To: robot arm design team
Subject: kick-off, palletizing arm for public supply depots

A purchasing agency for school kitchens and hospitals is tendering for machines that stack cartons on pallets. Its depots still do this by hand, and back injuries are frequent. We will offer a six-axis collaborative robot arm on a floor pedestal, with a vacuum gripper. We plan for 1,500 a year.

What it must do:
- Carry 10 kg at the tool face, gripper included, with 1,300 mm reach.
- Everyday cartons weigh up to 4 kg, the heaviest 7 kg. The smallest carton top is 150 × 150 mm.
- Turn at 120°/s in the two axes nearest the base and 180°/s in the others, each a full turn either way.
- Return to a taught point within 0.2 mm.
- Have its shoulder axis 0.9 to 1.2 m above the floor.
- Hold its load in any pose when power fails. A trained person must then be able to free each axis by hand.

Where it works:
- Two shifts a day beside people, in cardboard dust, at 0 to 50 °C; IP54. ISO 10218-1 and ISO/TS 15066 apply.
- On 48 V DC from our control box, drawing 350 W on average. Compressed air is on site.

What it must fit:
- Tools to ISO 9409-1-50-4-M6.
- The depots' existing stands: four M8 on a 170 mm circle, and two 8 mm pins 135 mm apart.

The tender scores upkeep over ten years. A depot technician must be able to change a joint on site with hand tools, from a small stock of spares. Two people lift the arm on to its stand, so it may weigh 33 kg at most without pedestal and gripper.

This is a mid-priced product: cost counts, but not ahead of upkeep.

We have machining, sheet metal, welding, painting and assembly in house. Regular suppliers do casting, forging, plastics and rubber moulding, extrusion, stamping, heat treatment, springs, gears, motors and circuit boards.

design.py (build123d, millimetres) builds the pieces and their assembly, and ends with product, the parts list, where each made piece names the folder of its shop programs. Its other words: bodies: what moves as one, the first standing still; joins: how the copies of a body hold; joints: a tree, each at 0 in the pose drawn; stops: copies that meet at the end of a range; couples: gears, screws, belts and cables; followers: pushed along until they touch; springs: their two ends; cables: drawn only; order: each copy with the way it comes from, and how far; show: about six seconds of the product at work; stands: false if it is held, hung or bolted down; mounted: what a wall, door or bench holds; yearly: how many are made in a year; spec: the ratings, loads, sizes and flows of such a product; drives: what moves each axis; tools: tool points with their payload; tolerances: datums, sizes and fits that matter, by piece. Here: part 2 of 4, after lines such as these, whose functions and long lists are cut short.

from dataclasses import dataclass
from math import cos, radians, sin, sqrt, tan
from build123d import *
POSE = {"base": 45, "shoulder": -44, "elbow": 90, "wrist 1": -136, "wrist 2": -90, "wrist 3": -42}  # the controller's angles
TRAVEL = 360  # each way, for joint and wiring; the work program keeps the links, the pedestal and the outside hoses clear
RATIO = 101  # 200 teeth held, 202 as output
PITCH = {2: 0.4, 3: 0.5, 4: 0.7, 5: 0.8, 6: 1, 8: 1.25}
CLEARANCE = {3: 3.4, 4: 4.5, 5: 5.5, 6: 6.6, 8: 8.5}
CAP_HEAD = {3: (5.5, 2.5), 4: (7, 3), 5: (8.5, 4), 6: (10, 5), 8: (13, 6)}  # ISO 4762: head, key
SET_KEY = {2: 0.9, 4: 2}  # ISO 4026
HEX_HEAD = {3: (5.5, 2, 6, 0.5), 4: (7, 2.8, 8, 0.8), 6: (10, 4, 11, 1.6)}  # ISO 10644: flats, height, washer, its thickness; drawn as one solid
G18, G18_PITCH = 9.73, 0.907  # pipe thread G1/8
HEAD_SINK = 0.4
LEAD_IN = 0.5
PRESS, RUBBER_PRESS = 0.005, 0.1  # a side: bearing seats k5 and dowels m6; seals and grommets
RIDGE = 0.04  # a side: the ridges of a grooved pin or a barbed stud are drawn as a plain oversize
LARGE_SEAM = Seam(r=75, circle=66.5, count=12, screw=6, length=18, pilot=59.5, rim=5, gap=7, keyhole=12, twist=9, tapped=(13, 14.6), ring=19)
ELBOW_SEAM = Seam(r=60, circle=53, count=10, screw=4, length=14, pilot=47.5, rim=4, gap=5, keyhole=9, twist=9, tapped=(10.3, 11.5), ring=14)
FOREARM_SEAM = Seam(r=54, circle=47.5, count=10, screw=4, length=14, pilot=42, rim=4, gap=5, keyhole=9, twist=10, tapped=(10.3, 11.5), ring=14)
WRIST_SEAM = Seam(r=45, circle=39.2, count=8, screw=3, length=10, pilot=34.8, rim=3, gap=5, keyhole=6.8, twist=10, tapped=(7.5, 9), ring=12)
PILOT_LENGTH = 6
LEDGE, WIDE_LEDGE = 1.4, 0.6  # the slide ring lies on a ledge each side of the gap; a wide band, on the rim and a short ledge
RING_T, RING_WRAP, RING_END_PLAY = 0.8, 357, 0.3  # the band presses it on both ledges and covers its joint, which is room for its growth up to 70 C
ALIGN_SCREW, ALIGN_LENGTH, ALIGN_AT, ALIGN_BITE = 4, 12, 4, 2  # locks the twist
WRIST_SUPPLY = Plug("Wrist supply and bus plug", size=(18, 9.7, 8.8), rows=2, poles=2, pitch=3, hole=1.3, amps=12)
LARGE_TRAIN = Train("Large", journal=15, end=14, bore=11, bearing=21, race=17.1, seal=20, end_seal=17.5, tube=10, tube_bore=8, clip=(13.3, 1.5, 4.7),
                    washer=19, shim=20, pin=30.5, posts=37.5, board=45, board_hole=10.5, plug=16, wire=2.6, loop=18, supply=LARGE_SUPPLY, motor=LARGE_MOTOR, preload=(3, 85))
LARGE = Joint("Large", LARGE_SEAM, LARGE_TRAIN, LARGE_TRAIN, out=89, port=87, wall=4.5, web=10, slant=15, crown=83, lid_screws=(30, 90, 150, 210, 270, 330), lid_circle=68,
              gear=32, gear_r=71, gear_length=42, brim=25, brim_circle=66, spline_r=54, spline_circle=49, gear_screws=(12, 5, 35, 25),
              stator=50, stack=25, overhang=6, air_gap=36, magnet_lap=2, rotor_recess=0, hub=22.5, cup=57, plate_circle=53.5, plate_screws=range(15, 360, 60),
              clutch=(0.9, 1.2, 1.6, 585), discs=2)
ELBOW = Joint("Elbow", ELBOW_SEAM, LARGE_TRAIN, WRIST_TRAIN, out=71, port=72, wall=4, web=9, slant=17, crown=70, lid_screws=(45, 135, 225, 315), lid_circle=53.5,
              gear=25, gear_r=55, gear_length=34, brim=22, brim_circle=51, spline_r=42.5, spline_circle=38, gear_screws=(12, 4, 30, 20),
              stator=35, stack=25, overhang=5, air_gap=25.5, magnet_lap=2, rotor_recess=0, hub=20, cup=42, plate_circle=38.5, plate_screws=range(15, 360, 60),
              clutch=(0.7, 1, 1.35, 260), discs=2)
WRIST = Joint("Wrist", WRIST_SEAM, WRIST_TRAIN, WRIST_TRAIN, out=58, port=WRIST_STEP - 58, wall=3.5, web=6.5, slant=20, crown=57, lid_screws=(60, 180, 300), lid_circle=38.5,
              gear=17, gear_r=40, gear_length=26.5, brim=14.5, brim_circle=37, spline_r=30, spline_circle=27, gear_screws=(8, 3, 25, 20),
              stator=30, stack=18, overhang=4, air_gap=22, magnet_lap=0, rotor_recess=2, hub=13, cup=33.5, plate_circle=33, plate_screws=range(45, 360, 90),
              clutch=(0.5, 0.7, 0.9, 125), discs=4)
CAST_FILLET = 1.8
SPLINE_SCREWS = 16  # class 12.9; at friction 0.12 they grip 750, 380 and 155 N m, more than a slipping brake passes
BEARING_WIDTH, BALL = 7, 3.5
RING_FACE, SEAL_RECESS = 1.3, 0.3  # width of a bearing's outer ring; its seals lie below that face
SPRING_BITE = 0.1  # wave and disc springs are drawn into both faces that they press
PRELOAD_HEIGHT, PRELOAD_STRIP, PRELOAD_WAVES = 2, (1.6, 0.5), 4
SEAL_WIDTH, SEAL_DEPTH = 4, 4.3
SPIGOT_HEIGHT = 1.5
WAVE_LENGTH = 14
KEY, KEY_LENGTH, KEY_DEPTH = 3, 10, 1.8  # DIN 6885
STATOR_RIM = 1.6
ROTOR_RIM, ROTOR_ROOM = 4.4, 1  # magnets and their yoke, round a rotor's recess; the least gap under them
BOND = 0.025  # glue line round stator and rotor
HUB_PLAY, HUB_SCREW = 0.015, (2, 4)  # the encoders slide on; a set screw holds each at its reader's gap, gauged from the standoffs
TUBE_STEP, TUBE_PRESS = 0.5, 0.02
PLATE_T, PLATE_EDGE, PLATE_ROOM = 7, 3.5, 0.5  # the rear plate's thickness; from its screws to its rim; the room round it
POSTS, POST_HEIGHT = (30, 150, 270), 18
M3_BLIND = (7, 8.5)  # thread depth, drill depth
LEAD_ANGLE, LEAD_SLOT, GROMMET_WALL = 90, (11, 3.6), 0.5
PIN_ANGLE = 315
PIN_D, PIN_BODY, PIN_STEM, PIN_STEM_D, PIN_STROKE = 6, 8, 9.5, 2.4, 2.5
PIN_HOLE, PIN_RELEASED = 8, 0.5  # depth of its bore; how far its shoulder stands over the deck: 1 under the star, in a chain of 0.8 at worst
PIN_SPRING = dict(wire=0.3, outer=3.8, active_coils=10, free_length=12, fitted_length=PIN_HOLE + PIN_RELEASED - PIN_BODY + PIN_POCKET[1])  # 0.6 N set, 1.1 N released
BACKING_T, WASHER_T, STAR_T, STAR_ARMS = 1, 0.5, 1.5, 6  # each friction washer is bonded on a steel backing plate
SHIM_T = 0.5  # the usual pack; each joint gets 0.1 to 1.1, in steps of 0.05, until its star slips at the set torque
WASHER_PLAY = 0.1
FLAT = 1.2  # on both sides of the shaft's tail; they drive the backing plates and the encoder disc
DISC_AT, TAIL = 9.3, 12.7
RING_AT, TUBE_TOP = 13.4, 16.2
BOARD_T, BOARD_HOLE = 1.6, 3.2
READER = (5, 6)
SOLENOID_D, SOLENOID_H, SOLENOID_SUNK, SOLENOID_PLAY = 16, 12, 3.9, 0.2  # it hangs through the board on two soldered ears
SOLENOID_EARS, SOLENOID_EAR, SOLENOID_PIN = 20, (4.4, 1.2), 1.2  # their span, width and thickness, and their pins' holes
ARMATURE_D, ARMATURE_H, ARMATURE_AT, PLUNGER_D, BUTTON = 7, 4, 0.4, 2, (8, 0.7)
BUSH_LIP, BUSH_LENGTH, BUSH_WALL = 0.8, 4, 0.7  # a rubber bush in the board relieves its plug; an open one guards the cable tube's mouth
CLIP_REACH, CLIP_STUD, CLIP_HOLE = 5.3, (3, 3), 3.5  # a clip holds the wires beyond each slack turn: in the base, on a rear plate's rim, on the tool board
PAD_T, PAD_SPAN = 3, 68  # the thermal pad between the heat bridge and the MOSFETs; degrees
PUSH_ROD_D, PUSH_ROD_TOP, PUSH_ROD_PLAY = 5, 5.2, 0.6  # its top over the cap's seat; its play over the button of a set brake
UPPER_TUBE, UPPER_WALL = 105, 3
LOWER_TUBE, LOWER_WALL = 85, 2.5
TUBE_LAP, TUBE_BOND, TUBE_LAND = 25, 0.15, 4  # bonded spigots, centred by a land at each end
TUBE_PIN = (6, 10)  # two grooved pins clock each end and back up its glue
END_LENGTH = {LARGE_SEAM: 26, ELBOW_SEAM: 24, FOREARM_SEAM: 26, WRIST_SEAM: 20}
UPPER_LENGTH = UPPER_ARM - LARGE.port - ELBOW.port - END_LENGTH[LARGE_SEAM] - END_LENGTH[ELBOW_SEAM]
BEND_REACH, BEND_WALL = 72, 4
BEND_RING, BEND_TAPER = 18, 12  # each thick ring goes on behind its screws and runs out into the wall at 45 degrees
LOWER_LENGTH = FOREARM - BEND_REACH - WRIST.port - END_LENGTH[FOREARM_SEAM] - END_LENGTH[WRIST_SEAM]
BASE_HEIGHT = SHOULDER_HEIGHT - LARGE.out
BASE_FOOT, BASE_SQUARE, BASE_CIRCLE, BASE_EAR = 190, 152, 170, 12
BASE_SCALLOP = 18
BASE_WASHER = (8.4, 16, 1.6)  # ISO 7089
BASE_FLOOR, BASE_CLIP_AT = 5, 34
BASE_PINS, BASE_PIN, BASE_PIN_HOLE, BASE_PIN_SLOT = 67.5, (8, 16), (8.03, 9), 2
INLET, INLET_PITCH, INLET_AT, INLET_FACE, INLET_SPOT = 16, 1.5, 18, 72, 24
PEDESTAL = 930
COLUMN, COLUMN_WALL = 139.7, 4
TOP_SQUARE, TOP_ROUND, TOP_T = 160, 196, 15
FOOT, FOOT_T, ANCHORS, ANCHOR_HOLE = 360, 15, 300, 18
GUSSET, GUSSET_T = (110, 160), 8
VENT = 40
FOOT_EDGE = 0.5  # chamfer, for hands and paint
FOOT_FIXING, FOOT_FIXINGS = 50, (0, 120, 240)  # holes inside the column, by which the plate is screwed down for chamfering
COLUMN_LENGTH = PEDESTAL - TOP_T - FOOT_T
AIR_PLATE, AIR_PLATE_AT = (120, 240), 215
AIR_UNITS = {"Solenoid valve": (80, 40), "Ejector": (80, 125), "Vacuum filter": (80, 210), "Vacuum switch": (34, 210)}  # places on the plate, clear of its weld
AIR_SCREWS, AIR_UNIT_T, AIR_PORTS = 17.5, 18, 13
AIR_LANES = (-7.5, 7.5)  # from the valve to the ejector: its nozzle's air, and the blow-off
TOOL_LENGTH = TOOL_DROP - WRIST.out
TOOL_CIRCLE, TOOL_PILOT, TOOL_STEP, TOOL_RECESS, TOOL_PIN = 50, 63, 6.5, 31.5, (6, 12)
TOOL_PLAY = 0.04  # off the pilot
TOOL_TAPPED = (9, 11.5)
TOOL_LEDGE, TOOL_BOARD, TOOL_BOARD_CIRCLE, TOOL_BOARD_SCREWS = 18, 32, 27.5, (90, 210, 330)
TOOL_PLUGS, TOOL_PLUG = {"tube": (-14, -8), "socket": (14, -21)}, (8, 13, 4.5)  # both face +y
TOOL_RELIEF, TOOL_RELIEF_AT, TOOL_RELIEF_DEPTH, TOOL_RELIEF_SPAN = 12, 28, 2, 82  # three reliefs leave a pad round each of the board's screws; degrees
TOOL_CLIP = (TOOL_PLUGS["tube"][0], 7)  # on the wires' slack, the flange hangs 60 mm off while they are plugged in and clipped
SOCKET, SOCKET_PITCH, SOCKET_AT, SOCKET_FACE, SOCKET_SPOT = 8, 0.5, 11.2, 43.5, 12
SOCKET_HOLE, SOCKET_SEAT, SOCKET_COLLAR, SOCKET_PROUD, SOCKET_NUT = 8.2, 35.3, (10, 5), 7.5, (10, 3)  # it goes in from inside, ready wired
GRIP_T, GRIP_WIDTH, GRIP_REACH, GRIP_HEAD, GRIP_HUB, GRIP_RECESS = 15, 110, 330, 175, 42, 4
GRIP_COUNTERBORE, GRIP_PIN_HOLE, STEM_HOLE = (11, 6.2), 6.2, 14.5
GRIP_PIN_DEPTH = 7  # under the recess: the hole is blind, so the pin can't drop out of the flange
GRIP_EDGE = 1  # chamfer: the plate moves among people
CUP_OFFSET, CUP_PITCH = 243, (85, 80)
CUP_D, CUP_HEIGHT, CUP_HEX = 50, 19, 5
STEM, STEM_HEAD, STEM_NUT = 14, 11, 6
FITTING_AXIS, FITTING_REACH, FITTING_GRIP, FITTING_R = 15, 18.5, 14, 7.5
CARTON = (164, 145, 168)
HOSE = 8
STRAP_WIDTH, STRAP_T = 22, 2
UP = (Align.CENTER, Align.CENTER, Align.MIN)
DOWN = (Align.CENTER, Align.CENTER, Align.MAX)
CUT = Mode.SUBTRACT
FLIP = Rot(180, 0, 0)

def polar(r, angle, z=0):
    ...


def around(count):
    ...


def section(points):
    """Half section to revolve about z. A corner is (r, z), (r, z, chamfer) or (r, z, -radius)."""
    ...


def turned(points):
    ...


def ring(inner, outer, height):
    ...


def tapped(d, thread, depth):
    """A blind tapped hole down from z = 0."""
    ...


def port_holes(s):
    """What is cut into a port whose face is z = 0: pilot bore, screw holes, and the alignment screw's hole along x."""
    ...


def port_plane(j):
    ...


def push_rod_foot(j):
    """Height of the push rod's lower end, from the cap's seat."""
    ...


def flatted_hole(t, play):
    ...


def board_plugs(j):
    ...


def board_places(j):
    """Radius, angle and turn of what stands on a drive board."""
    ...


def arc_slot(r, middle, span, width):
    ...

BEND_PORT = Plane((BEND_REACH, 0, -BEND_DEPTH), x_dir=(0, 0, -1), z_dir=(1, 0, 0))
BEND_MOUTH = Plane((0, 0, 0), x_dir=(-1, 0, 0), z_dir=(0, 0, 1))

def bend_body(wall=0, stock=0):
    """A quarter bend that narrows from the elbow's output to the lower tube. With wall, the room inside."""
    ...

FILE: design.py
def bend_room():
    ends, foot = ((BEND_MOUTH, ELBOW_SEAM.pilot - 1.5), (BEND_PORT, FOREARM_SEAM.pilot - 1.5)), -BEND_RING - BEND_TAPER
    with BuildPart() as room:
        add(bend_body(BEND_WALL))
        for plane, bore in ends:
            with Locations(plane.location):
                add(turned([(0, 1), (2 * bore, 1), (2 * bore, foot), (bore + BEND_TAPER, foot), (bore - 1, 1 - BEND_RING), (0, 1 - BEND_RING)]), mode=CUT)
        for plane, bore in ends:
            with Locations(plane.location):
                add(turned([(0, 5), (bore, 5), (bore, foot, -2 * CAST_FILLET), (0, foot)]))
    return room.part


def make_elbow_counterpart():
    with BuildPart() as bend:
        add(bend_body())
        add(bend_room(), mode=CUT)
        for plane, s in ((BEND_MOUTH, ELBOW_SEAM), (BEND_PORT, FOREARM_SEAM)):
            with Locations(plane.location):
                add(port_holes(s), mode=CUT)
    return bend.part


# ================================================================ base bracket and pedestal
BASE_PORT = Plane((0, 0, BASE_HEIGHT), x_dir=(0, -1, 0), z_dir=(0, 0, 1))


def base_blank(stock=0):
    """A cup whose skirt spreads into four ears."""
    s = LARGE_SEAM
    with BuildPart() as blank:
        revolve(section([(0, -stock), (BASE_FOOT / 2 + stock / 24, -stock), (BASE_FOOT / 2 - 0.5, BASE_EAR + 1), (s.r + 0.3, BASE_HEIGHT - 8),
                         (s.r - stock / 27, BASE_HEIGHT + stock), (s.pilot - 1.5 + stock / 20, BASE_HEIGHT + stock), (s.pilot - 3, BASE_FLOOR, -4), (0, BASE_FLOOR)]), Axis.Z)
        with BuildSketch(Plane.XY.offset(-2)):
            Rectangle(BASE_SQUARE + 3 * stock, BASE_SQUARE + 3 * stock)
        extrude(amount=BASE_HEIGHT + 4, taper=2 if stock else 0, mode=Mode.INTERSECT)
    return blank.part


def make_base_bracket():
    d, depth = BASE_PIN_HOLE
    with BuildPart() as base:
        add(base_blank())
        with BuildSketch(Plane.XY.offset(BASE_EAR)):
            with PolarLocations(BASE_CIRCLE / 2 + 8, 4, 45):
                SlotCenterToCenter(16, BASE_SCALLOP)
        extrude(amount=BASE_HEIGHT, mode=CUT)
        with PolarLocations(BASE_CIRCLE / 2, 4, 45):
            Hole(CLEARANCE[8] / 2)
        with BuildSketch():  # a hole and a slot for the locating pins
            with Locations((BASE_PINS, 0)):
                Circle(d / 2)
            with Locations((-BASE_PINS, 0)):
                SlotCenterToCenter(BASE_PIN_SLOT, d)
        extrude(amount=depth, mode=CUT)
        with Locations(BASE_PORT.location):
            add(port_holes(LARGE_SEAM), mode=CUT)
        with Locations(Location((0, INLET_FACE, INLET_AT), (-90, 0, 0))):
            Cylinder(INLET / 2, 20, align=DOWN, mode=CUT)
            Cylinder(INLET_SPOT / 2, 10, align=UP, mode=CUT)
        with Locations((0, BASE_CLIP_AT, BASE_FLOOR)):
            Cylinder(CLIP_STUD[0] / 2, CLIP_HOLE, align=DOWN, mode=CUT)
    return base.part


def make_column():
    return ring(COLUMN / 2 - COLUMN_WALL, COLUMN / 2, COLUMN_LENGTH)


def top_plate_outline():
    with BuildSketch() as outline:
        Rectangle(TOP_SQUARE, TOP_SQUARE)
        Circle(TOP_ROUND / 2, mode=Mode.INTERSECT)
        Circle(VENT / 2, mode=CUT)
    return outline.sketch


def make_top_plate():
    with BuildPart() as plate:
        extrude(top_plate_outline(), TOP_T)
        with Locations((0, 0, TOP_T)):
            with PolarLocations(BASE_CIRCLE / 2, 4, 45):
                Hole(4)
            with PolarLocations(BASE_PINS, 2):
                Hole(BASE_PIN[0] / 2, BASE_PIN[1] / 2)
    return plate.part


def foot_plate_outline():
    with BuildSketch() as outline:
        RectangleRounded(FOOT, FOOT, 20)
        Circle(VENT / 2, mode=CUT)
        with GridLocations(ANCHORS, ANCHORS, 2, 2):
            Circle(ANCHOR_HOLE / 2, mode=CUT)
    return outline.sketch


def make_foot_plate():
    with BuildPart() as plate:
        extrude(foot_plate_outline(), FOOT_T)
        chamfer(plate.edges().filter_by(Axis.Z, reverse=True), FOOT_EDGE)
        with Locations(*[polar(FOOT_FIXING, a) for a in FOOT_FIXINGS]):
            Hole(CLEARANCE[6] / 2)
    return plate.part


def make_gusset():
    wide, high = GUSSET
    with BuildPart() as gusset:
        with BuildSketch():
            Polygon((10, 0), (wide, 0), (wide, 15), (15, high), (0, high), (0, 10), align=None)
        extrude(amount=GUSSET_T)
    return gusset.part


def valve_plate_outline():
    with BuildSketch() as outline:
        Rectangle(*AIR_PLATE, align=Align.MIN)
        fillet(outline.vertices().group_by(Axis.X)[-1], 10)
    return outline.sketch


AIR_HOLES = [(x + side * AIR_SCREWS, y) for x, y in AIR_UNITS.values() for side in (-1, 1)]


def make_valve_plate():
    with BuildPart() as plate:
        extrude(valve_plate_outline(), GUSSET_T)
        with Locations(*AIR_HOLES):
            Hole(1.5)
    return plate.part


# ================================================================ tool flange and gripper plate
def tool_flange_section():
    """z = 0 is the face toward the wrist."""
    s, face, floor = WRIST_SEAM, -TOOL_LENGTH, -TOOL_LEDGE - TOOL_RELIEF_DEPTH
    pilot = (TOOL_PILOT - TOOL_PLAY) / 2
    return [(0, face + 6), (TOOL_RECESS / 2, face + 6), (TOOL_RECESS / 2, face, LEAD_IN), (pilot, face, LEAD_IN), (pilot, face + TOOL_STEP),
            (s.r, face + TOOL_STEP, 2.5), (s.r, 0, 0.3), (s.pilot, 0, LEAD_IN), (s.pilot, -TOOL_LEDGE), (24, -TOOL_LEDGE), (24, floor), (0, floor)]


def make_tool_flange():
    with BuildPart() as flange:
        revolve(section(tool_flange_section()), Axis.Z)
        with Locations(Rot(0, 0, 180)):
            add(port_holes(WRIST_SEAM), mode=CUT)
        with Locations(*[Pos(polar(TOOL_CIRCLE / 2, a, -TOOL_LENGTH)) * FLIP for a in around(4)]):
            add(tapped(6, *TOOL_TAPPED), mode=CUT)
        with Locations((TOOL_CIRCLE / 2, 0, -TOOL_LENGTH)):
            Cylinder(TOOL_PIN[0] / 2, TOOL_PIN[1] / 2, align=UP, mode=CUT)
        with Locations(*[polar(TOOL_BOARD_CIRCLE, a, -TOOL_LEDGE) for a in TOOL_BOARD_SCREWS]):
            add(tapped(3, *M3_BLIND), mode=CUT)
        with BuildSketch(Plane.XY.offset(-TOOL_LEDGE)):
            add([arc_slot(TOOL_RELIEF_AT, a - 60, TOOL_RELIEF_SPAN, TOOL_RELIEF) for a in TOOL_BOARD_SCREWS])
        extrude(amount=-TOOL_RELIEF_DEPTH, mode=CUT)
        with BuildSketch():  # a flat seat for the connector's collar
            with Locations((SOCKET_SEAT - 3, 0)):
                SlotCenterToCenter(SOCKET_COLLAR[0], 6, rotation=90)
        extrude(amount=1 - TOOL_LEDGE, mode=CUT)
        with Locations(Location((SOCKET_FACE, 0, -SOCKET_AT), (0, 90, 0))):
            Cylinder(SOCKET_HOLE / 2, 12, align=DOWN, mode=CUT)
            Cylinder(SOCKET_SPOT / 2, 5, align=UP, mode=CUT)
    return flange.part


CUPS = [(-CUP_OFFSET + a * CUP_PITCH[0] / 2, b * CUP_PITCH[1] / 2) for b in (-1, 1) for a in (-1, 1)]


def gripper_outline():
    half, neck = GRIP_WIDTH / 2, GRIP_HEAD - GRIP_REACH
    with BuildSketch() as outline:
        with BuildLine():
            Polyline((0, GRIP_HUB), (neck, half), (-GRIP_REACH, half), (-GRIP_REACH, -half), (neck, -half), (0, -GRIP_HUB))
            ThreePointArc((0, -GRIP_HUB), (GRIP_HUB, 0), (0, GRIP_HUB))
        make_face()
        fillet(outline.vertices().group_by(Axis.X)[0], 8)
    return outline.sketch


def make_gripper_plate():
    pin = GRIP_PIN_HOLE / 2
    with BuildPart() as plate:
        extrude(gripper_outline(), GRIP_T)
        chamfer(plate.edges().filter_by(Axis.Z, reverse=True), GRIP_EDGE)
        with Locations((0, 0, GRIP_T)):
            add(turned([(0, 0), (TOOL_PILOT / 2 + LEAD_IN, 0), (TOOL_PILOT / 2, -LEAD_IN), (TOOL_PILOT / 2, -GRIP_RECESS), (0, -GRIP_RECESS)]), mode=CUT)
            with PolarLocations(TOOL_CIRCLE / 2, 4, 45):
                Hole(CLEARANCE[6] / 2)
            with Locations((TOOL_CIRCLE / 2, 0, -GRIP_RECESS)):
                add(turned([(0, 0), (pin, 0), (pin, -GRIP_PIN_DEPTH), (0, -GRIP_PIN_DEPTH - 0.6 * pin)]), mode=CUT)
            with Locations(*CUPS):
                Hole(STEM_HOLE / 2)
        with PolarLocations(TOOL_CIRCLE / 2, 4, 45):
            Cylinder(GRIP_COUNTERBORE[0] / 2, GRIP_COUNTERBORE[1], align=UP, mode=CUT)
    return plate.part


# ================================================================ bought units of the joints
def gear_race(j, play):
    """The crossed roller bearing's raceway, from the output side up."""
    r, z, v = j.spline_r + play, j.seat - j.brim / 2 - 1, j.gear / 8
    return [(r, z - v), (r + v, z), (r, z + v)]


def make_gear_flexspline(j):
    """The hat-shaped flexspline with the output bearing's outer ring."""
    count, screw = j.gear_screws[:2]
    low, teeth, outer = j.seat - j.brim, j.spline_face + 3, j.gear_r - 0.02
    with BuildPart() as hat:
        revolve(section([(j.spline_r + 0.04, low), (outer, low, LEAD_IN), (outer, j.seat, LEAD_IN), (j.spline_r, j.seat), (j.spline_r, j.seat - 0.7),
                         (j.teeth_r - 0.6, j.seat - 0.7), (j.teeth_r - 0.6, teeth), (j.teeth_r, teeth), (j.teeth_r, j.seat - 1.3),
                         (j.spline_r + 0.04, j.seat - 1.3), *gear_race(j, 0.04)[::-1]]), Axis.Z)
        with Locations(*[polar(j.brim_circle, a, j.seat) for a in around(count)]):
            Hole(CLEARANCE[screw] / 2)
    return hat.part


def spline_thread(j):
    _, screw, _, length = j.gear_screws
    return length - (PILOT_LENGTH + j.neck - screw - HEAD_SINK) + 2


def make_gear_circular_spline(j):
    """The rigid ring with the output bearing's inner ring."""
    screw = j.gear_screws[1]
    face, mesh = j.spline_face, j.spline_face + 3 + j.gear / 2
    with BuildPart() as spline:
        revolve(section([(j.spigot, face, LEAD_IN), (j.spline_r, face), *gear_race(j, 0), (j.spline_r, j.seat - 2), (j.teeth_r + 2, j.seat - 2), (j.teeth_r + 2, mesh),
                         (j.teeth_r + 0.1, mesh), (j.teeth_r + 0.1, face + 2), (j.spigot, face + 2)]), Axis.Z)
        with Locations(*[polar(j.spline_circle, a, face) for a in around(SPLINE_SCREWS)]):
            Cylinder(screw / 2, spline_thread(j), align=UP, mode=CUT)
    return spline.part


def make_gear_wave_generator(j):
    """Its hub has the gear maker's Oldham coupling, which takes up the shaft's offset; drawn as one solid"""
    t, low, outer, width = j.train, j.wave_at, j.teeth_r - 0.7, round(j.gear / 2.7)
    with BuildPart() as plug:
        revolve(section([(t.end + 0.01, low), (outer, low, LEAD_IN), (outer, low + width, LEAD_IN), (t.end + 4, low + width), (t.end + 4, low + WAVE_LENGTH),
                         (t.end + 0.01, low + WAVE_LENGTH, 0.3)]), Axis.Z)
        with Locations((t.end - KEY_DEPTH + KEY / 2, 0, low)):
            Box(KEY + 0.4, KEY + 0.02, WAVE_LENGTH, align=UP, mode=CUT)
    return plug.part


def make_stator(j):
    with BuildPart() as stack:
        add(ring(j.air_gap, j.stator - BOND, j.stack))
        with PolarLocations(j.air_gap, 18):
            Box(2.4, 1.2, j.stack, align=UP, mode=CUT)  # slot mouths
    return stack.part


def make_windings(j):
    inner, outer, edge = j.air_gap + 1.3, j.stator - STATOR_RIM - 0.6, 0.3 * j.overhang
    with BuildPart() as windings:
        for root, tip in ((0, -j.overhang), (j.stack, j.stack + j.overhang)):
            revolve(section([(inner, root), (outer, root), (outer, tip, edge), (inner, tip, edge)]), Axis.Z)
    return windings.part


def make_rotor(j):
    outer, length, recess = j.air_gap - 0.6, j.stack + 2 * j.magnet_lap, j.rotor_recess
    bore, rim = [(j.hub, length), (j.hub, 0, LEAD_IN)], outer - ROTOR_RIM
    if recess:
        bore = [(rim, length), (rim, length - recess), (j.hub, length - recess, LEAD_IN), (j.hub, recess, LEAD_IN), (rim, recess), (rim, 0)]
    with BuildPart() as rotor:
        revolve(section([(outer, 0), (outer, length), *bore]), Axis.Z)
        with PolarLocations(outer, 20):
            Box(4, 0.5, length, align=UP, mode=CUT)  # between the magnets
    return rotor.part


def ball_track(t, play=0):
    with BuildSketch(Plane.XZ) as track:
        with Locations(((t.journal + t.bearing) / 2, BEARING_WIDTH / 2)):
            Circle(BALL / 2 + play)
    return track.sketch


def make_bearing_inner_ring(t):
    """With its row of balls as one ring"""
    with BuildPart() as race:
        revolve(section([(t.journal, 0, 0.3), (t.race, 0), (t.race, BEARING_WIDTH), (t.journal, BEARING_WIDTH, 0.3)]), Axis.Z)
        revolve(ball_track(t), Axis.Z)
    return race.part


def make_bearing_outer_ring(t):
    """With its two seals as one ring"""
    lip, face, top = t.race + 0.25, t.bearing - RING_FACE, BEARING_WIDTH
    with BuildPart() as race:
        revolve(section([(lip, SEAL_RECESS), (face, SEAL_RECESS), (face, 0), (t.bearing, 0, 0.3), (t.bearing, top, 0.3), (face, top), (face, top - SEAL_RECESS),
                         (lip, top - SEAL_RECESS)]), Axis.Z)
        revolve(ball_track(t, 0.02), Axis.Z, mode=CUT)
    return race.part


def make_shaft_seal(shaft, bore):
    """Its back lies on z = 0 and its lip faces the grease."""
    inner, outer = shaft - RUBBER_PRESS, bore + RUBBER_PRESS
    return turned([(inner + 1, 0), (outer, 0, 0.4), (outer, SEAL_WIDTH), (outer - 0.9, SEAL_WIDTH), (outer - 0.9, 1), (inner + 1.6, 1), (inner + 1, 3.4), (inner, 2.8)])


def make_wave_spring(t):
    """A narrow strip, guided by the bearing's seat."""
    outer, thickness = t.bearing - 0.1, PRELOAD_STRIP[1]
    lift = (PRELOAD_HEIGHT - t.preload[0] * thickness) / 2 + SPRING_BITE
    rims = [Edge.make_spline([polar(r, a, lift + lift * cos(radians(PRELOAD_WAVES * a))) for a in range(0, 360, 9)], periodic=True) for r in (outer - PRELOAD_STRIP[0], outer)]
    with BuildPart() as spring:
        extrude(Face.make_surface_from_curves(*rims), amount=thickness, dir=(0, 0, 1))
    return spring.part


def make_disc_spring(j):
    inner, outer, top, thickness = j.train.end + 2 * WASHER_PLAY, j.train.washer - 0.5, j.clutch[1] + 2 * SPRING_BITE, j.clutch[0]
    return turned([(outer, 0), (outer, thickness), (inner, top), (inner, top - thickness)])


def make_shim(t):
    return ring(t.end + WASHER_PLAY, t.shim, SHIM_T)


def make_circlip(t):
    groove, thickness, lug = t.clip
    with BuildPart() as clip:
        with BuildSketch():
            with Locations((0, 0.5)):
                Circle(groove + 0.55 * lug)
            with Locations((0, -groove)):
                Rectangle(11, 2 * lug)
            Circle(groove + lug, mode=Mode.INTERSECT)
            Circle(groove, mode=CUT)
            Rectangle(3, 2 * groove, align=(Align.CENTER, Align.MAX), mode=CUT)
            with Locations(*[(x, -sqrt((groove + lug / 2) ** 2 - x * x)) for x in (-3.5, 3.5)]):
                Circle(1, mode=CUT)
        extrude(amount=thickness)
    return clip.part


def make_key():
    with BuildPart() as key:
        with BuildSketch():
            SlotOverall(KEY_LENGTH, KEY)
        extrude(amount=KEY)
        chamfer(key.faces().sort_by(Axis.Z)[0].edges() + key.faces().sort_by(Axis.Z)[-1].edges(), 0.2)
    return key.part


def make_lead_grommet():
    length, width = LEAD_SLOT
    with BuildPart() as grommet:
        for grow, height, mode in ((2 * RUBBER_PRESS, -PLATE_T - 2, Mode.ADD), (3 * GROMMET_WALL, GROMMET_WALL, Mode.ADD), (-2 * GROMMET_WALL, PLATE_T + 2, CUT)):
            with BuildSketch():
                SlotOverall(length + grow, width + grow)
            extrude(amount=height, both=mode == CUT, mode=mode)
    return grommet.part


def make_encoder_disc(t):
    height = TAIL - DISC_AT
    with BuildPart() as disc:
        revolve(section([(0, 0), (t.washer, 0), (t.washer, height - 0.6), (t.pin - 2.5, height - 0.6), (t.pin - 2.5, height), (0, height)]), Axis.Z)
        extrude(flatted_hole(t, HUB_PLAY), height, mode=CUT)
        with Locations(Location((0, 0, height / 2), (0, 90, 0))):
            Cylinder(HUB_SCREW[0] / 2, t.pin, align=UP, mode=CUT)
    return disc.part


def make_encoder_ring(t):
    bore, height = t.tube - TUBE_STEP, TUBE_TOP - RING_AT
    with BuildPart() as scale_ring:
        revolve(section([(bore, 0, 0.3), (t.ring, 0), (t.ring, height), (bore, height)]), Axis.Z)
        with Locations(Location((0, 0, height / 2), (0, 90, 0))):
            Cylinder(HUB_SCREW[0] / 2, t.pin, align=UP, mode=CUT)
    return scale_ring.part


def make_reader(height):
    with BuildPart() as reader:
        Box(*READER, height, align=DOWN)
    return reader.part


PLUNGER_DROP = POST_HEIGHT + BOARD_T - PIN_RELEASED - PIN_STEM  # from the board's top to the pin


def make_solenoid():
    """z = 0 is the board's top."""
    bore, room = PLUNGER_D / 2 + 0.05, ARMATURE_D / 2 + 0.05
    back, top = ARMATURE_AT + ARMATURE_H + PIN_STROKE, SOLENOID_H - SOLENOID_SUNK
    with BuildPart() as can:
        with BuildSketch():
            SlotCenterToCenter(SOLENOID_EARS, SOLENOID_EAR[0], rotation=90)
            Circle(room + 1, mode=CUT)
        extrude(amount=SOLENOID_EAR[1])
        revolve(section([(bore, -SOLENOID_SUNK), (SOLENOID_D / 2, -SOLENOID_SUNK, LEAD_IN), (SOLENOID_D / 2, top, LEAD_IN), (bore, top), (bore, back), (room, back),
                         (room, ARMATURE_AT), (bore, ARMATURE_AT)]), Axis.Z)
    return can.part

def make_solenoid_plunger():
    """With the brake set, its button stands 3.3 proud: there the lid's push rod reaches it and frees the brake."""
    rod, back, neck = PLUNGER_D / 2, ARMATURE_AT + ARMATURE_H, SOLENOID_H - SOLENOID_SUNK + 0.1
    return turned([(0, -PLUNGER_DROP), (rod, -PLUNGER_DROP), (rod, ARMATURE_AT), (ARMATURE_D / 2, ARMATURE_AT), (ARMATURE_D / 2, back), (rod, back), (rod, neck),
                   (BUTTON[0] / 2, neck), (BUTTON[0] / 2, neck + BUTTON[1], 0.3), (0, neck + BUTTON[1])])


def make_push_rod(j):
    """z = 0 is the release cap's seat."""
    foot, rod = push_rod_foot(j), PUSH_ROD_D / 2
    return turned([(0, foot), (rod, foot, 0.3), (rod, PUSH_ROD_TOP), (0, PUSH_ROD_TOP)])


def wire_way(t):
    """For three wires side by side."""
    with BuildSketch() as way_through:
        SlotCenterToCenter(2 * t.lane, t.wire, rotation=90)
    return way_through.sketch


def make_board_bush(j):
    """z = 0 is the board's top."""
    waist, lip, low = j.train.board_hole + RUBBER_PRESS, j.train.board_hole + BUSH_LIP, -BOARD_T - BUSH_LIP
    with BuildPart() as bush:
        revolve(section([(0, low), (lip, low, LEAD_IN), (lip, -BOARD_T), (waist, -BOARD_T), (waist, 0), (lip, 0), (lip, BUSH_LIP, LEAD_IN), (0, BUSH_LIP)]), Axis.Z)
        extrude(wire_way(j.harness), -low, both=True, mode=CUT)
    return bush.part


def make_tube_bush(t):
    """z = 0 is the cable tube's end. The wires slide and turn freely in its rounded mouth."""
    bore, waist, lip = t.tube_bore - BUSH_WALL, t.tube_bore + RIDGE, t.tube_bore + BUSH_LIP
    return turned([(bore, -BUSH_LIP, -1), (lip, -BUSH_LIP), (lip, 0), (waist, 0), (waist, BUSH_LENGTH, 0.3), (bore, BUSH_LENGTH, -0.3)])


def make_wire_clip(t):
    """Its barbed stud points along -x."""
    stud = CLIP_STUD[0] / 2 + RIDGE
    with BuildPart() as clip:
        with BuildSketch():
            RectangleRounded(CLIP_REACH + t.wire / 2 + 1.5, 3 * t.lane + 3, 1, align=(Align.MIN, Align.CENTER))
            add(Pos(CLIP_REACH, 0) * wire_way(t), mode=CUT)
        extrude(amount=2.5, both=True)
        with Locations(Rot(0, 90, 0)):
            add(turned([(0, 0), (stud, 0), (stud, -CLIP_STUD[1], LEAD_IN), (0, -CLIP_STUD[1])]))
    return clip.part


def make_plug(length, width, height):
    """A keyed socket with its plug in it."""
    with BuildPart() as plug:
        Box(length, width, height, align=UP)
        chamfer(plug.edges().filter_by(Axis.X).group_by(Axis.Z)[-1].sort_by(Axis.Y)[0], 0.3 * height)
        with Locations((length / 6, 0, height)):
            Box(0.6, width, 1, mode=CUT)
    return plug.part


# ================================================================ fasteners
def hexagon(flats, z=0):
    with BuildSketch(Plane.XY.offset(z)) as outline:
        RegularPolygon(flats / 2, 6, major_radius=False)
    return outline.sketch


def shank(d, length):
    return section([(0, 0), (d / 2, 0), (d / 2, -length, min(0.12 * d, 0.6)), (0, -length)])


def make_cap_screw(d, length):
    head, key = CAP_HEAD[d]
    with BuildPart() as screw:
        revolve(shank(d, length), Axis.Z)
        revolve(section([(0, 0), (head / 2, 0), (head / 2, d, d / 10), (0, d)]), Axis.Z)
        extrude(hexagon(key, d), -0.55 * d, mode=CUT)
    return screw.part


def make_seam_screw(s):
    flats, height, washer, thickness = HEX_HEAD[s.screw]
    with BuildPart() as screw:
        revolve(shank(s.screw, s.length - thickness), Axis.Z)
        Cylinder(washer / 2, thickness, align=UP)
        extrude(hexagon(flats, thickness), height)
    return screw.part


def make_set_screw(d, length):
    with BuildPart() as screw:
        revolve(shank(d, length), Axis.Z)
        extrude(hexagon(SET_KEY[d]), -0.6 * d, mode=CUT)
    return screw.part


def make_standoff():
    flats, stud, undercut = 5.5, 6, 1.5 * PITCH[3]
    with BuildPart() as post:
        Cylinder(0.59 * flats, POST_HEIGHT, align=UP)
        chamfer(post.edges().filter_by(GeomType.CIRCLE), 0.08 * flats)
        with BuildSketch():
            RegularPolygon(flats / 2, 6, major_radius=False, rotation=30)
        extrude(amount=POST_HEIGHT, mode=Mode.INTERSECT)
        with Locations((0, 0, POST_HEIGHT)):
            Cylinder(1.5, stud, align=DOWN, mode=CUT)
        Cylinder(1.5 - 0.65 * PITCH[3], undercut, align=DOWN)
        with Locations((0, 0, -undercut)):
            Cylinder(1.5, stud - undercut, align=DOWN)
        chamfer(post.edges().group_by(Axis.Z)[0], 0.6 * PITCH[3])
    return post.part


def make_dowel(d, length, over=PRESS):
    return turned([(0, 0), (d / 2 + over, 0, d / 10), (d / 2 + over, length, d / 10), (0, length)])


def make_washer(bore, d, thickness):
    return ring(bore / 2, d / 2, thickness)


def make_tool_connector():
    """z = 0 is its nut's seat."""
    inside = SOCKET_SEAT - SOCKET_FACE
    collar, tail = SOCKET_COLLAR[0] / 2, inside - SOCKET_COLLAR[1]
    return turned([(0, tail), (collar, tail, 1), (collar, inside), (SOCKET / 2, inside), (SOCKET / 2, SOCKET_PROUD, LEAD_IN), (2.9, SOCKET_PROUD), (2.9, 2), (0, 2)])


def make_connector_nut():
    with BuildPart() as nut:
        extrude(hexagon(SOCKET_NUT[0]), SOCKET_NUT[1])
        Hole(SOCKET / 2)
    return nut.part


def make_panel_socket(thread, tail, flats, height):
    with BuildPart() as socket:
        revolve(shank(thread, tail), Axis.Z)
        extrude(hexagon(flats), height / 2)
        Cylinder(flats / 2 - 0.5, height, align=UP)
        with Locations((0, 0, height - 4)):
            add(ring(flats / 2 - 2.5, flats / 2 - 1.3, 4), mode=CUT)
    return socket.part


# ================================================================ bought pneumatics, straps and load
def make_cup():
    low = -CUP_HEIGHT
    return turned([(3.9, 0), (9.5, 0, -1), (9.5, -9), (7, -10.5), (CUP_D / 2 - 4, low + 4), (CUP_D / 2, low + 0.8), (CUP_D / 2, low), (CUP_D / 2 - 2, low),
                   (CUP_D / 2 - 7, low + 2.5), (3.9, low + 5)])


def make_cup_fitting():
    with BuildPart() as fitting:
        extrude(hexagon(15), -CUP_HEX)
        Cylinder(G18 / 2, 7.5, align=UP)
        Cylinder(4, CUP_HEX + 9, align=DOWN)
        Hole(2)
    return fitting.part


def make_cup_stem():
    with BuildPart() as stem:
        extrude(hexagon(19), STEM_HEAD)
        revolve(section([(0, 0), (11, 0), (11, STEM_HEAD, 2.5), (0, STEM_HEAD)]), Axis.Z, mode=Mode.INTERSECT)
        revolve(shank(STEM, GRIP_T + STEM_NUT), Axis.Z)
        Hole(G18 / 2)
    return stem.part


def make_stem_nut():
    with BuildPart() as nut:
        extrude(hexagon(17), 0.5 - STEM_NUT)
        Hole(STEM / 2)
    return nut.part


def fitting_arm():
    """One push-in socket along z, with its release collar."""
    return turned([(0, 0), (6.9, 0), (6.9, FITTING_REACH - 2.5, 0.6), (5, FITTING_REACH - 2.5), (5, FITTING_REACH - 1.4), (6.2, FITTING_REACH - 1.4), (6.2, FITTING_REACH), (0, FITTING_REACH)])


def fitting_passage():
    stop = FITTING_REACH - FITTING_GRIP
    return turned([(0, -2), (2.5, -2), (2.5, stop), (HOSE / 2, stop), (HOSE / 2, FITTING_REACH), (0, FITTING_REACH)])


def make_elbow_fitting():
    with BuildPart() as elbow:
        revolve(section([(0, -6), (G18 / 2, -6, LEAD_IN), (G18 / 2, 0), (6, 0), (6, 5), (FITTING_R, 5), (FITTING_R, FITTING_AXIS + 8.5, -4), (0, FITTING_AXIS + 8.5)]), Axis.Z)
        extrude(hexagon(13), 5)
        with Locations(Location((0, 0, FITTING_AXIS), (0, 90, 0))):
            add(fitting_arm())
            add(fitting_passage(), mode=CUT)
        with Locations((0, 0, FITTING_AXIS + 3)):
            Cylinder(2.8, FITTING_AXIS + 9, align=DOWN, mode=CUT)
    return elbow.part


def make_branch_fitting(ports):
    arms = (Rot(0, 90, 0), Rot(0, -90, 0), Rot(-90, 0, 0), Rot(0, 0, 0))[:ports]
    with BuildPart() as tee:
        revolve(section([(0, -FITTING_R), (FITTING_R, -FITTING_R, 0.4), (FITTING_R, FITTING_R, 0.4), (0, FITTING_R)]), Axis.Z)
        with Locations(*arms):
            add(fitting_arm())
            add(fitting_passage(), mode=CUT)
    return tee.part


def make_air_tube(span):
    return ring(HOSE / 2 - 1.25, HOSE / 2, span - 2 * (FITTING_REACH - FITTING_GRIP))


def air_unit(lower, upper):
    """A block on two screws, with push-in ports along y; lower and upper: where they stand across it."""
    width, height = 44, 30
    ports = [(x, side) for side, places in ((-1, lower), (1, upper)) for x in places]
    with BuildPart() as unit:
        Box(width, height, AIR_UNIT_T, align=UP)
        fillet(unit.edges().filter_by(Axis.Z), 2)
        with GridLocations(2 * AIR_SCREWS, 0, 2, 1):
            Hole(CLEARANCE[3] / 2)
        with Locations(*[Location((x, side * AIR_PORTS, AIR_UNIT_T / 2), (-90 * side, 0, 0)) for x, side in ports]):
            add(fitting_arm())
            add(fitting_passage(), mode=CUT)
            Cylinder(2, height / 2, align=DOWN, mode=CUT)
        with Locations((0, 0, AIR_UNIT_T / 2)):
            Box(width / 2, 6, 6, mode=CUT)  # the room of what works inside
    return unit.part


def make_solenoid_valve():
    with BuildPart() as valve:
        add(air_unit([0], AIR_LANES))
        with Locations((41, 0, 0)):
            Box(38, 26, AIR_UNIT_T, align=UP)  # pilots and coils
    return valve.part


def make_ejector():
    with BuildPart() as ejector:
        add(air_unit(AIR_LANES, [0]))
        with Locations((0, -5, AIR_UNIT_T)):
            Cylinder(8, 30, align=UP)  # silencer
        with Locations((0, 9, AIR_UNIT_T)):
            Cylinder(5, 4, align=UP)  # cap of the non-return valve
    return ejector.part


def make_vacuum_filter():
    with BuildPart() as strainer:
        add(air_unit([0], [0]))
        revolve(section([(0, AIR_UNIT_T), (13, AIR_UNIT_T), (13, AIR_UNIT_T + 40, -5), (0, AIR_UNIT_T + 40)]), Axis.Z)  # bowl
    return strainer.part


def make_vacuum_switch():
    with BuildPart() as switch:
        add(air_unit([], [0]))
        with Locations((0, 0, AIR_UNIT_T)):
            Box(26, 26, 10, align=UP)  # display
    return switch.part


def make_strap(tube):
    """Round a tube and over the hose, which lies at +x."""
    r, hose = tube / 2 - 0.1, HOSE / 2 + 0.3
    with BuildPart() as strap:
        with BuildSketch():
            for grow, mode in ((STRAP_T, Mode.ADD), (0, CUT)):
                c = (r - hose) / (r + hose)
                touch = [((r + grow) * c, (r + grow) * sqrt(1 - c * c)), (r + hose + (hose + grow) * c, (hose + grow) * sqrt(1 - c * c))]
                below = [(x, -y) for x, y in touch]
                with BuildLine():
                    Line(*touch)
                    ThreePointArc(touch[1], (r + 2 * hose + grow, 0), below[1])
                    Line(*below)
                    ThreePointArc(below[0], (-r - grow, 0), touch[0])
                make_face(mode=mode)
        extrude(amount=STRAP_WIDTH / 2, both=True)
    return strap.part


def make_carton():
    with BuildPart() as carton:
        Box(*CARTON, align=DOWN)
        fillet(carton.edges(), 2)
    return carton.part


# ================================================================ where each copy stands, what holds it, and when it goes in
PLACES, BODIES = {}, {"base": []}
JOINS, JOINTS, COUPLES, FOLLOWERS, DRIVES, STOPS, SPRINGS, CABLES, ORDER = [[] for _ in range(9)]
# Rated N m: the gear's mean limit, which is lower than what the motor holds at rest (384, 172 and 86); peak N m and degrees a second: the controller's limits.
# By estimate, gravity alone asks at most 272, 128 and 41 N m with the whole payload.
RATINGS = {LARGE: (281, 330, 120), ELBOW: (140, 150, 180), WRIST: (51, 56, 180)}


def copies(piece, body, places):
    first = len(PLACES.setdefault(piece, []))
    PLACES[piece] += places
    names = [f"{piece}-{first + k + 1}" for k in range(len(places))]
    BODIES.setdefault(body, []).extend(names)
    return names


def copy(piece, body, place):
    return copies(piece, body, [place])[0]


def cap_screw(d, length):
    return f"Cap screw M{d}x{length}, thread lock"


def placed(piece, shape):
    return [place * shape for place in PLACES[piece]]


def point(frame, *local):
    return list((frame * Pos(*local)).position)


def way(frame, *local):
    return list((Vector(point(frame, *local)) - frame.position).normalized())


def put(names, frame, local=(0, 0, 1), travel=150):
    return {"put": [names] if isinstance(names, str) else names, "from": way(frame, *local), "travel": travel}


def group(name, first, *steps):
    return {"group": name, "steps": [{"put": [first]}, *steps]}


def add_joint(name, j, frame, seam, held, output, sense):
    """One joint, built as a unit. held: the link that its housing belongs to; output: the link of its flange."""
    t, size = j.train, j.name
    rotor, wheel, brake, armature = [f"{name} {part}" for part in ("rotor", "brake star", "brake pin", "plunger")]
    count, screw = j.gear_screws[:2]
    turning, down = seam * Pos(0, 0, j.out), (0, 0, -1)

    def at(z, r=0, angle=0, turn=0):
        return frame * Pos(polar(r, angle, z)) * Rot(0, 0, turn)

    case = copy(f"{size} housing", held, frame)
    stator = [copy(f"{size} motor {part}", held, at(j.stack_at)) for part in ("stator", "windings")]
    seal = copy(f"{t.name} shaft seal", held, at(j.seat + SEAL_DEPTH) * FLIP)
    shaft = copy(f"{size} motor shaft", rotor, frame)
    magnets = copy(f"{size} motor rotor", rotor, at(j.rotor_at - j.rotor_recess))
    inner = copies(f"{t.name} bearing inner ring", rotor, [at(j.front_bearing), at(j.rear_bearing)])
    outer = copies(f"{t.name} bearing outer ring", held, [at(j.front_bearing), at(j.rear_bearing)])
    preload = copies(f"{t.name} preload spring", held, [at(j.rear_bearing + BEARING_WIDTH - SPRING_BITE + k * PRELOAD_STRIP[1]) for k in range(t.preload[0])])
    plate = copy(f"{size} rear plate", held, at(j.deck))
    grommet = copy("Lead grommet", held, at(j.deck, j.lead_r, LEAD_ANGLE, LEAD_ANGLE + 90))
    plate_screws = copies(cap_screw(3, 12), held, [at(j.deck, j.plate_circle, a) for a in j.plate_screws])

    hat = copy(f"{size} gear flexspline", held, frame)
    spline = copy(f"{size} gear circular spline", output, turning)
    hat_screws = copies(cap_screw(screw, j.gear_screws[2]), held, [at(j.seat - j.brim, j.brim_circle, a) * FLIP for a in around(count)])
    key = copy("Key", rotor, at(j.wave_at + WAVE_LENGTH / 2, t.end - KEY_DEPTH) * Rot(0, 90, 0))
    wave = copy(f"{size} gear wave generator", rotor, frame)
    clips = copies(f"{t.name} circlip", rotor, [at(j.wave_at - t.clip[1]), at(j.clip_at)])
    flange = copy(f"{size} output flange", output, seam)
    end_seal = copy(f"{t.name} flange seal", output, turning * Pos(0, 0, j.spline_face + SPIGOT_HEIGHT - SEAL_DEPTH))
    tube = copy(f"{size} cable tube", output, turning)
    flange_screws = copies(cap_screw(screw, j.gear_screws[3]), output,
                           [seam * Pos(polar(j.spline_circle, a, screw + HEAD_SINK - PILOT_LENGTH)) * FLIP for a in around(SPLINE_SCREWS)])

    spring = copy("Brake pin spring", held, at(j.deck - PIN_HOLE, t.pin, PIN_ANGLE))
    pin = copy("Brake pin", brake, at(j.deck + PIN_RELEASED - PIN_BODY, t.pin, PIN_ANGLE))
    backings = copies(f"{t.name} backing plate", rotor, [at(j.deck), at(j.springs_at - BACKING_T)])
    washers = copies(f"{t.name} friction washer", rotor, [at(j.star_at - WASHER_T), at(j.star_at + STAR_T)])
    star = copy(f"{t.name} brake star", wheel, at(j.star_at))
    rims = [at(j.springs_at + k * j.clutch[1]) for k in range(1, j.discs, 2)]  # the springs stand in pairs, rim to rim
    clutch = copies(f"{size} brake disc spring", rotor, [rim * side * Pos(0, 0, -SPRING_BITE) for rim in rims for side in (FLIP, Location())])
    shim = copy(f"{t.name} brake shim", rotor, at(j.clip_at - SHIM_T))
    disc = copy(f"{t.name} motor encoder disc", rotor, at(j.deck + DISC_AT, turn=j.open_side))
    scale_ring = copy(f"{t.name} output encoder ring", output, at(j.deck + RING_AT, turn=j.open_side))
    hub_screws = [copy("Encoder set screw, thread lock", body, at(j.deck + z, seat + HUB_SCREW[1], j.open_side, j.open_side) * Rot(0, 90, 0))
                  for body, z, seat in ((rotor, (DISC_AT + TAIL) / 2, t.end - FLAT), (output, (RING_AT + TUBE_TOP) / 2, t.tube - TUBE_STEP - HUB_PLAY))]

    under, over, spots = j.deck + POST_HEIGHT, j.board_top, board_places(j)
    bridged = POSTS[:2] if t == LARGE_TRAIN else ()
    posts = copies("Standoff", held, [at(j.deck, t.posts, a, a) for a in POSTS if a not in bridged])
    cooling = [copy("Heat bridge", held, at(j.deck)), copy("Thermal pad", held, at(under - PAD_T))] if bridged else []
    board = copy(f"{size} drive board", held, at(under))
    readers = [copy(f"{t.name} motor encoder reader", held, at(under, *spots["disc reader"])), copy(f"{t.name} output encoder reader", held, at(under, *spots["ring reader"]))]
    plugs = [copy(plug.name, held, at(over, *spots[spot])) for spot, plug in board_plugs(j).items()]
    solenoid = copy("Brake solenoid", held, at(over, *spots["solenoid"]))
    plunger = copy("Brake solenoid plunger", armature, at(over, *spots["solenoid"]))
    board_screws = [copy(cap_screw(3, 25 if a in bridged else 6), held, at(over, t.posts, a)) for a in POSTS]
    bushes = [copy(f"{size} board bush", held, at(over)), copy(f"{t.name} tube bush", output, seam * Pos(0, 0, -PILOT_LENGTH))]
    wire_clip = copy(f"{t.name} wire clip", held, at(j.deck - PLATE_T / 2, j.cup))

    JOINS.extend([[stator[0], case, "glue"], [seal, case, "press"], [magnets, shaft, "glue"], [inner[0], shaft, "press"], [inner[1], shaft, "press"],
                  [clips[0], shaft, "snap"], [clips[1], shaft, "snap"], [end_seal, flange, "press"], [tube, flange, "press"], [grommet, plate, "press"],
                  [bushes[0], board, "press"], [bushes[1], tube, "press"], [wire_clip, plate, "press"], *[[*pair, "glue"] for pair in zip(washers, backings)],
                  *[[part, board, "solder"] for part in [*readers, *plugs, solenoid]]])  # of a plug only the socket
    if cooling:
        JOINS.append([*cooling, "glue"])
    sideways = polar(1, j.open_side)
    ORDER.extend([
        group(f"{name} shaft", shaft, put(magnets, frame), put([inner[0], outer[0]], frame, down), put([inner[1], outer[1]], frame)),
        group(f"{name} flange", flange, put(end_seal, frame), put(tube, frame)),
        group(f"{name} lower lining", backings[0], put(washers[0], frame)),
        group(f"{name} upper lining", backings[1], put(washers[1], frame, down)),
        group(f"{name} board", board, put(readers, frame, down), put(plugs, frame), put([solenoid, plunger], frame)),
        group(f"{name} joint", case, put(stator, frame), put(seal, frame, down), put(f"@{name} shaft", frame, travel=200),
              *[put(washer, frame) for washer in preload], put(plate, frame),
              put(plate_screws, frame), put(grommet, frame), put(wire_clip, frame, (1, 0, 0)), put(key, frame, (1, 0, 0), 5), put([hat, spline], frame, down),
              put(hat_screws, frame, down), put(wave, frame, down), put(clips[0], frame, down), put(f"@{name} flange", frame, down), put(flange_screws, frame, down),
              *[put(part, frame) for part in (spring, pin, f"@{name} lower lining", star, f"@{name} upper lining", *clutch, shim, clips[1], disc, scale_ring)],
              put(hub_screws, frame, sideways),
              *[put(part, frame) for part in (posts, *cooling, f"@{name} board", board_screws, bushes[0])], put(bushes[1], frame, down))])

    carried = name in ("base", "shoulder")  # these two stand on their own outputs
    on, moves = (output, held) if carried else (held, output)
    line = {"at": point(frame, 0, 0, j.seat), "axis": way(frame, 0, 0, sense)}
    foot = at(j.deck - PIN_HOLE, t.pin, PIN_ANGLE)
    stroke = {"at": point(foot, 0, 0, PIN_HOLE / 2), "axis": way(frame, 0, 0, 1), "range": [0, PIN_STROKE]}
    JOINTS.extend([{"name": name, "type": "hinge", "on": on, "moves": moves, **line, "range": [-TRAVEL - POSE[name], TRAVEL - POSE[name]]},
                   {"name": rotor, "type": "hinge", "on": held, "moves": rotor, **line},
                   {"name": wheel, "type": "hinge", "on": rotor, "moves": wheel, **line, "holds_by": [washers[1], star]},
                   {"name": armature, "type": "slide", "on": held, "moves": armature, **stroke, "holds_by": [solenoid, plunger]},  # by its field, while powered
                   {"name": brake, "type": "slide", "on": held, "moves": brake, **stroke}])
    FOLLOWERS.append({"joint": brake, "between": [pin, plunger], "toward": 1})
    STOPS.extend({"joint": armature, "at": end, "between": [plunger, solenoid]} for end in (0, PIN_STROKE))
    SPRINGS.append({"copy": spring, "from": [held, point(foot, 0, 0, 0)], "to": [brake, point(foot, 0, 0, PIN_SPRING["fitted_length"])]})
    COUPLES.append({"follows": rotor, "drive": name, "ratio": -RATIO if carried else RATIO, "between": [wave, spline], "unit": True})
    rated, peak, speed = RATINGS[j]
    DRIVES.append({"joint": name, "by": [stator[0], magnets], "rated": rated, "peak": peak, "speed": speed, "brake": True})

    leads, d = frame * Rot(0, 0, LEAD_ANGLE), t.wire - 0.6
    for y, colour in ((-3, "yellow"), (0, "red"), (3, "blue")):
        CABLES.append({"d": d, "finish": f"{colour} plastic", "through": [[held, point(leads, x, y, z), way(leads, *heading)] for x, z, heading in (
            (j.lead_r, j.stack_at + j.stack + j.overhang - 1, (0, 0, 1)), (j.lead_r, j.deck - 0.5, (0, 0, 1)), (j.lead_r + 6.5, j.deck + 6, (1, 0, 0)),
            (max(j.lead_r + 13, t.board + 6), j.deck + 13, (0, 0, 1)), (t.board - 1.5, over + t.motor.level, (-1, 0, 0)))]})
    LIDS.append((j, frame, held))
    return flange


def add_seam(s, seam, body, flange, mover, port_moves, band):
    """Screws, alignment screw, slide ring and band of one seam, and the step that twists the next unit on."""
    screws = copies(f"Seam screw M{s.screw}", body, [seam * Pos(polar(s.circle, a, s.rim)) * Rot(0, 0, a + 30) for a in around(s.count)])
    lock = copy("Alignment screw, thread lock", body, seam * Pos(s.pilot - ALIGN_BITE + ALIGN_LENGTH, 0, -ALIGN_AT) * Rot(0, 90, 0))
    side = -1 if port_moves else 1
    steps = next(step["steps"] for step in ORDER if step.get("group") == mover) if port_moves else ORDER
    steps.append(put(screws, seam, travel=25))
    ORDER.append({**put(f"@{mover}", seam, (0, 0, side), 30), "turn": {"at": point(seam, 0, 0, 0), "axis": way(seam, 0, 0, 1), "angle": -side * s.twist}})
    ORDER.append(put(lock, seam, (1, 0, 0), 20))
    wide = band in ("Upper arm", "Forearm")
    place = seam * Pos(0, 0, 0.1 if wide else s.rim - LEDGE)
    under = flange
    if not wide:
        under = copy(next(f"{j.name} slide ring" for j in RATINGS if j.seam == s), body, place * Pos(0, 0, RING_END_PLAY))
        ORDER.append({"put": [under], "in_place": "wound"})
    rubber = copy(f"{band} band", body, place)
    JOINS.append([rubber, under, "press"])  # stretched on, between two shoulders
    ORDER.append({"put": [rubber], "in_place": "opened"})  # it is endless: parked on the housing before the seam closes, then slid over


def add_tube(name, body, seam, ends, d, length, seams):
    """A tube bonded and pinned on its two ends; gives the ends and the seam at the far one."""
    far = seam * Pos(0, 0, length + sum(END_LENGTH[s] for s in seams)) * FLIP
    near_end, far_end = copy(f"{name} {ends[0]} end", body, seam), copy(f"{name} {ends[1]} end", body, far)
    tube = copy(name, body, seam * Pos(0, 0, END_LENGTH[seams[0]]))
    steps = [put(tube, seam), put(far_end, seam)]
    for end, place, s in ((near_end, seam, seams[0]), (far_end, far, seams[1])):
        JOINS.append([tube, end, "glue"])
        for side in (-90, 90):
            radial = place * Pos(0, 0, END_LENGTH[s] + TUBE_LAP / 2) * Rot(side, 0, 0)
            pin = copy("Tube pin", body, radial * Pos(0, 0, d / 2 - TUBE_PIN[1]))
            JOINS.extend([[pin, tube, "press"], [pin, end, "press"]])
            steps.append(put(pin, radial, travel=20))
    ORDER.append(group(name.lower(), near_end, *steps))
    return near_end, far_end, far


def on_output(seam, j, angle):
    return seam * Rot(0, 0, angle) * Pos(0, 0, j.out)


def on_port(seam, j):
    return seam * port_plane(j).location.inverse()


def output_of(frame, j, angle):
    return frame * Pos(0, 0, -j.out) * Rot(0, 0, angle)


def port_of(frame, j):
    return frame * port_plane(j).location


LIDS = []
FLOOR = Location()
MOUNT = Pos(0, 0, PEDESTAL)
CLIP_UPRIGHT = Plane.ZX.location  # its stud down, the wires along y

# ---------------------------------------------------------------- pedestal: MIG fillet welds
air = Plane((COLUMN / 2, GUSSET_T / 2, AIR_PLATE_AT), x_dir=(1, 0, 0), z_dir=(0, -1, 0)).location
foot_plate, column = copy("Foot plate", "base", FLOOR), copy("Column", "base", Pos(0, 0, FOOT_T))
top_plate, valve_plate = copy("Top plate", "base", Pos(0, 0, PEDESTAL - TOP_T)), copy("Valve plate", "base", air)
gussets = copies("Gusset", "base", [Rot(0, 0, a) * Pos(COLUMN / 2, GUSSET_T / 2, FOOT_T) * Rot(90, 0, 0) for a in around(4)])
base_pins = copies("Base pin", "base", [MOUNT * Pos(x, 0, -BASE_PIN[1] / 2) for x in (BASE_PINS, -BASE_PINS)])
bracket = copy("Base bracket", "base", MOUNT)
base_washers = copies("Base washer", "base", [MOUNT * Pos(polar(BASE_CIRCLE / 2, a, BASE_EAR)) for a in around(4)])
base_screws = copies(cap_screw(8, 25), "base", [MOUNT * Pos(polar(BASE_CIRCLE / 2, a, BASE_EAR + BASE_WASHER[2])) for a in around(4)])
inlet = copy("Base connector", "base", MOUNT * Location((0, INLET_FACE, INLET_AT), (-90, 0, 0)))
base_clip = copy("Large wire clip", "base", MOUNT * Pos(0, BASE_CLIP_AT, BASE_FLOOR) * CLIP_UPRIGHT)
JOINS += [[part, column, "weld"] for part in (foot_plate, top_plate, valve_plate, *gussets)] + [[g, foot_plate, "weld"] for g in gussets]
JOINS += [[pin, top_plate, "press"] for pin in base_pins] + [[base_clip, bracket, "press"]]
ORDER += [{"put": [foot_plate]}, put(column, FLOOR), put(gussets, FLOOR), put(valve_plate, FLOOR, (1, 0, 0)), put(top_plate, FLOOR), put(base_pins, FLOOR),
          put(bracket, FLOOR), put(base_washers, FLOOR), put(base_screws, FLOOR), put(inlet, FLOOR, (0, 1, 0)), put(base_clip, FLOOR)]

# ---------------------------------------------------------------- the arm, from the base out
base_seam = MOUNT * BASE_PORT.location
J1 = on_output(base_seam, LARGE, POSE["base"])
add_seam(LARGE_SEAM, base_seam, "base", add_joint("base", LARGE, J1, base_seam, "shoulder link", "base", 1), "base joint", False, "Large")

shoulder_seam = port_of(J1, LARGE)
J2 = on_output(shoulder_seam, LARGE, POSE["shoulder"] + 90)
add_seam(LARGE_SEAM, shoulder_seam, "shoulder link", add_joint("shoulder", LARGE, J2, shoulder_seam, "upper arm", "shoulder link", 1), "shoulder joint", False, "Shoulder")

upper_near, upper_far, elbow_port = add_tube("Upper tube", "upper arm", port_of(J2, LARGE), ("shoulder", "elbow"), UPPER_TUBE, UPPER_LENGTH, (LARGE_SEAM, ELBOW_SEAM))
add_seam(LARGE_SEAM, port_of(J2, LARGE), "upper arm", upper_near, "upper tube", False, "Upper arm")

J3 = on_port(elbow_port, ELBOW)
elbow_seam = output_of(J3, ELBOW, POSE["elbow"])
elbow_flange = add_joint("elbow", ELBOW, J3, elbow_seam, "upper arm", "forearm", 1)
add_seam(ELBOW_SEAM, elbow_port, "upper arm", upper_far, "elbow joint", True, "Elbow")

BEND = elbow_seam * BEND_MOUTH.location.inverse()
ORDER.append(group("counterpart", copy("Elbow counterpart", "forearm", BEND)))
add_seam(ELBOW_SEAM, elbow_seam, "forearm", elbow_flange, "counterpart", True, "Elbow")

lower_near, lower_far, wrist_port = add_tube("Lower tube", "forearm", BEND * BEND_PORT.location, ("elbow", "wrist"), LOWER_TUBE, LOWER_LENGTH, (FOREARM_SEAM, WRIST_SEAM))
add_seam(FOREARM_SEAM, BEND * BEND_PORT.location, "forearm", lower_near, "lower tube", False, "Forearm")

J4 = on_port(wrist_port, WRIST)
wrist_1_seam = output_of(J4, WRIST, -90 - POSE["wrist 1"])
wrist_1_flange = add_joint("wrist 1", WRIST, J4, wrist_1_seam, "forearm", "wrist 1 link", -1)
add_seam(WRIST_SEAM, wrist_port, "forearm", lower_far, "wrist 1 joint", True, "Wrist end")

J5 = on_port(wrist_1_seam, WRIST)
wrist_2_seam = output_of(J5, WRIST, -POSE["wrist 2"])
wrist_2_flange = add_joint("wrist 2", WRIST, J5, wrist_2_seam, "wrist 1 link", "wrist 2 link", -1)
add_seam(WRIST_SEAM, wrist_1_seam, "wrist 1 link", wrist_1_flange, "wrist 2 joint", True, "Wrist")

J6 = on_port(wrist_2_seam, WRIST)
tool_seam = output_of(J6, WRIST, 180 - POSE["wrist 3"])
wrist_3_flange = add_joint("wrist 3", WRIST, J6, tool_seam, "wrist 2 link", "tool", -1)
add_seam(WRIST_SEAM, wrist_2_seam, "wrist 2 link", wrist_2_flange, "wrist 3 joint", True, "Wrist")

TOOL = tool_seam * Rot(0, 0, 180)
tool_deck = TOOL * Pos(0, 0, BOARD_T - TOOL_LEDGE)
tool_flange, tool_board = copy("Tool flange", "tool", TOOL), copy("Tool board", "tool", TOOL * Pos(0, 0, -TOOL_LEDGE))
tool_plugs = [copy(plug, "tool", tool_deck * Pos(TOOL_PLUGS[spot]) * Rot(0, 0, 90)) for plug, spot in ((WRIST_SUPPLY.name, "tube"), ("Tool signal plug", "socket"))]
tool_socket, socket_nut = [copy(part, "tool", TOOL * Location((SOCKET_FACE, 0, -SOCKET_AT), (0, 90, 0))) for part in ("Tool connector", "Tool connector nut")]
tool_screws = copies(cap_screw(3, 6), "tool", [tool_deck * Pos(polar(TOOL_BOARD_CIRCLE, a)) for a in TOOL_BOARD_SCREWS])
tool_clip = copy("Wrist wire clip", "tool", tool_deck * Pos(TOOL_CLIP) * CLIP_UPRIGHT)
JOINS += [[plug, tool_board, "solder"] for plug in tool_plugs] + [[tool_clip, tool_board, "press"]]
ORDER += [group("tool board", tool_board, put(tool_plugs, TOOL), put(tool_clip, TOOL)),
          group("tool flange", tool_flange, put("@tool board", TOOL), put(tool_screws, TOOL), put(tool_socket, TOOL, (-1, 0, 0), 18), put(socket_nut, TOOL, (1, 0, 0)))]
add_seam(WRIST_SEAM, tool_seam, "tool", wrist_3_flange, "tool flange", True, "Wrist end")
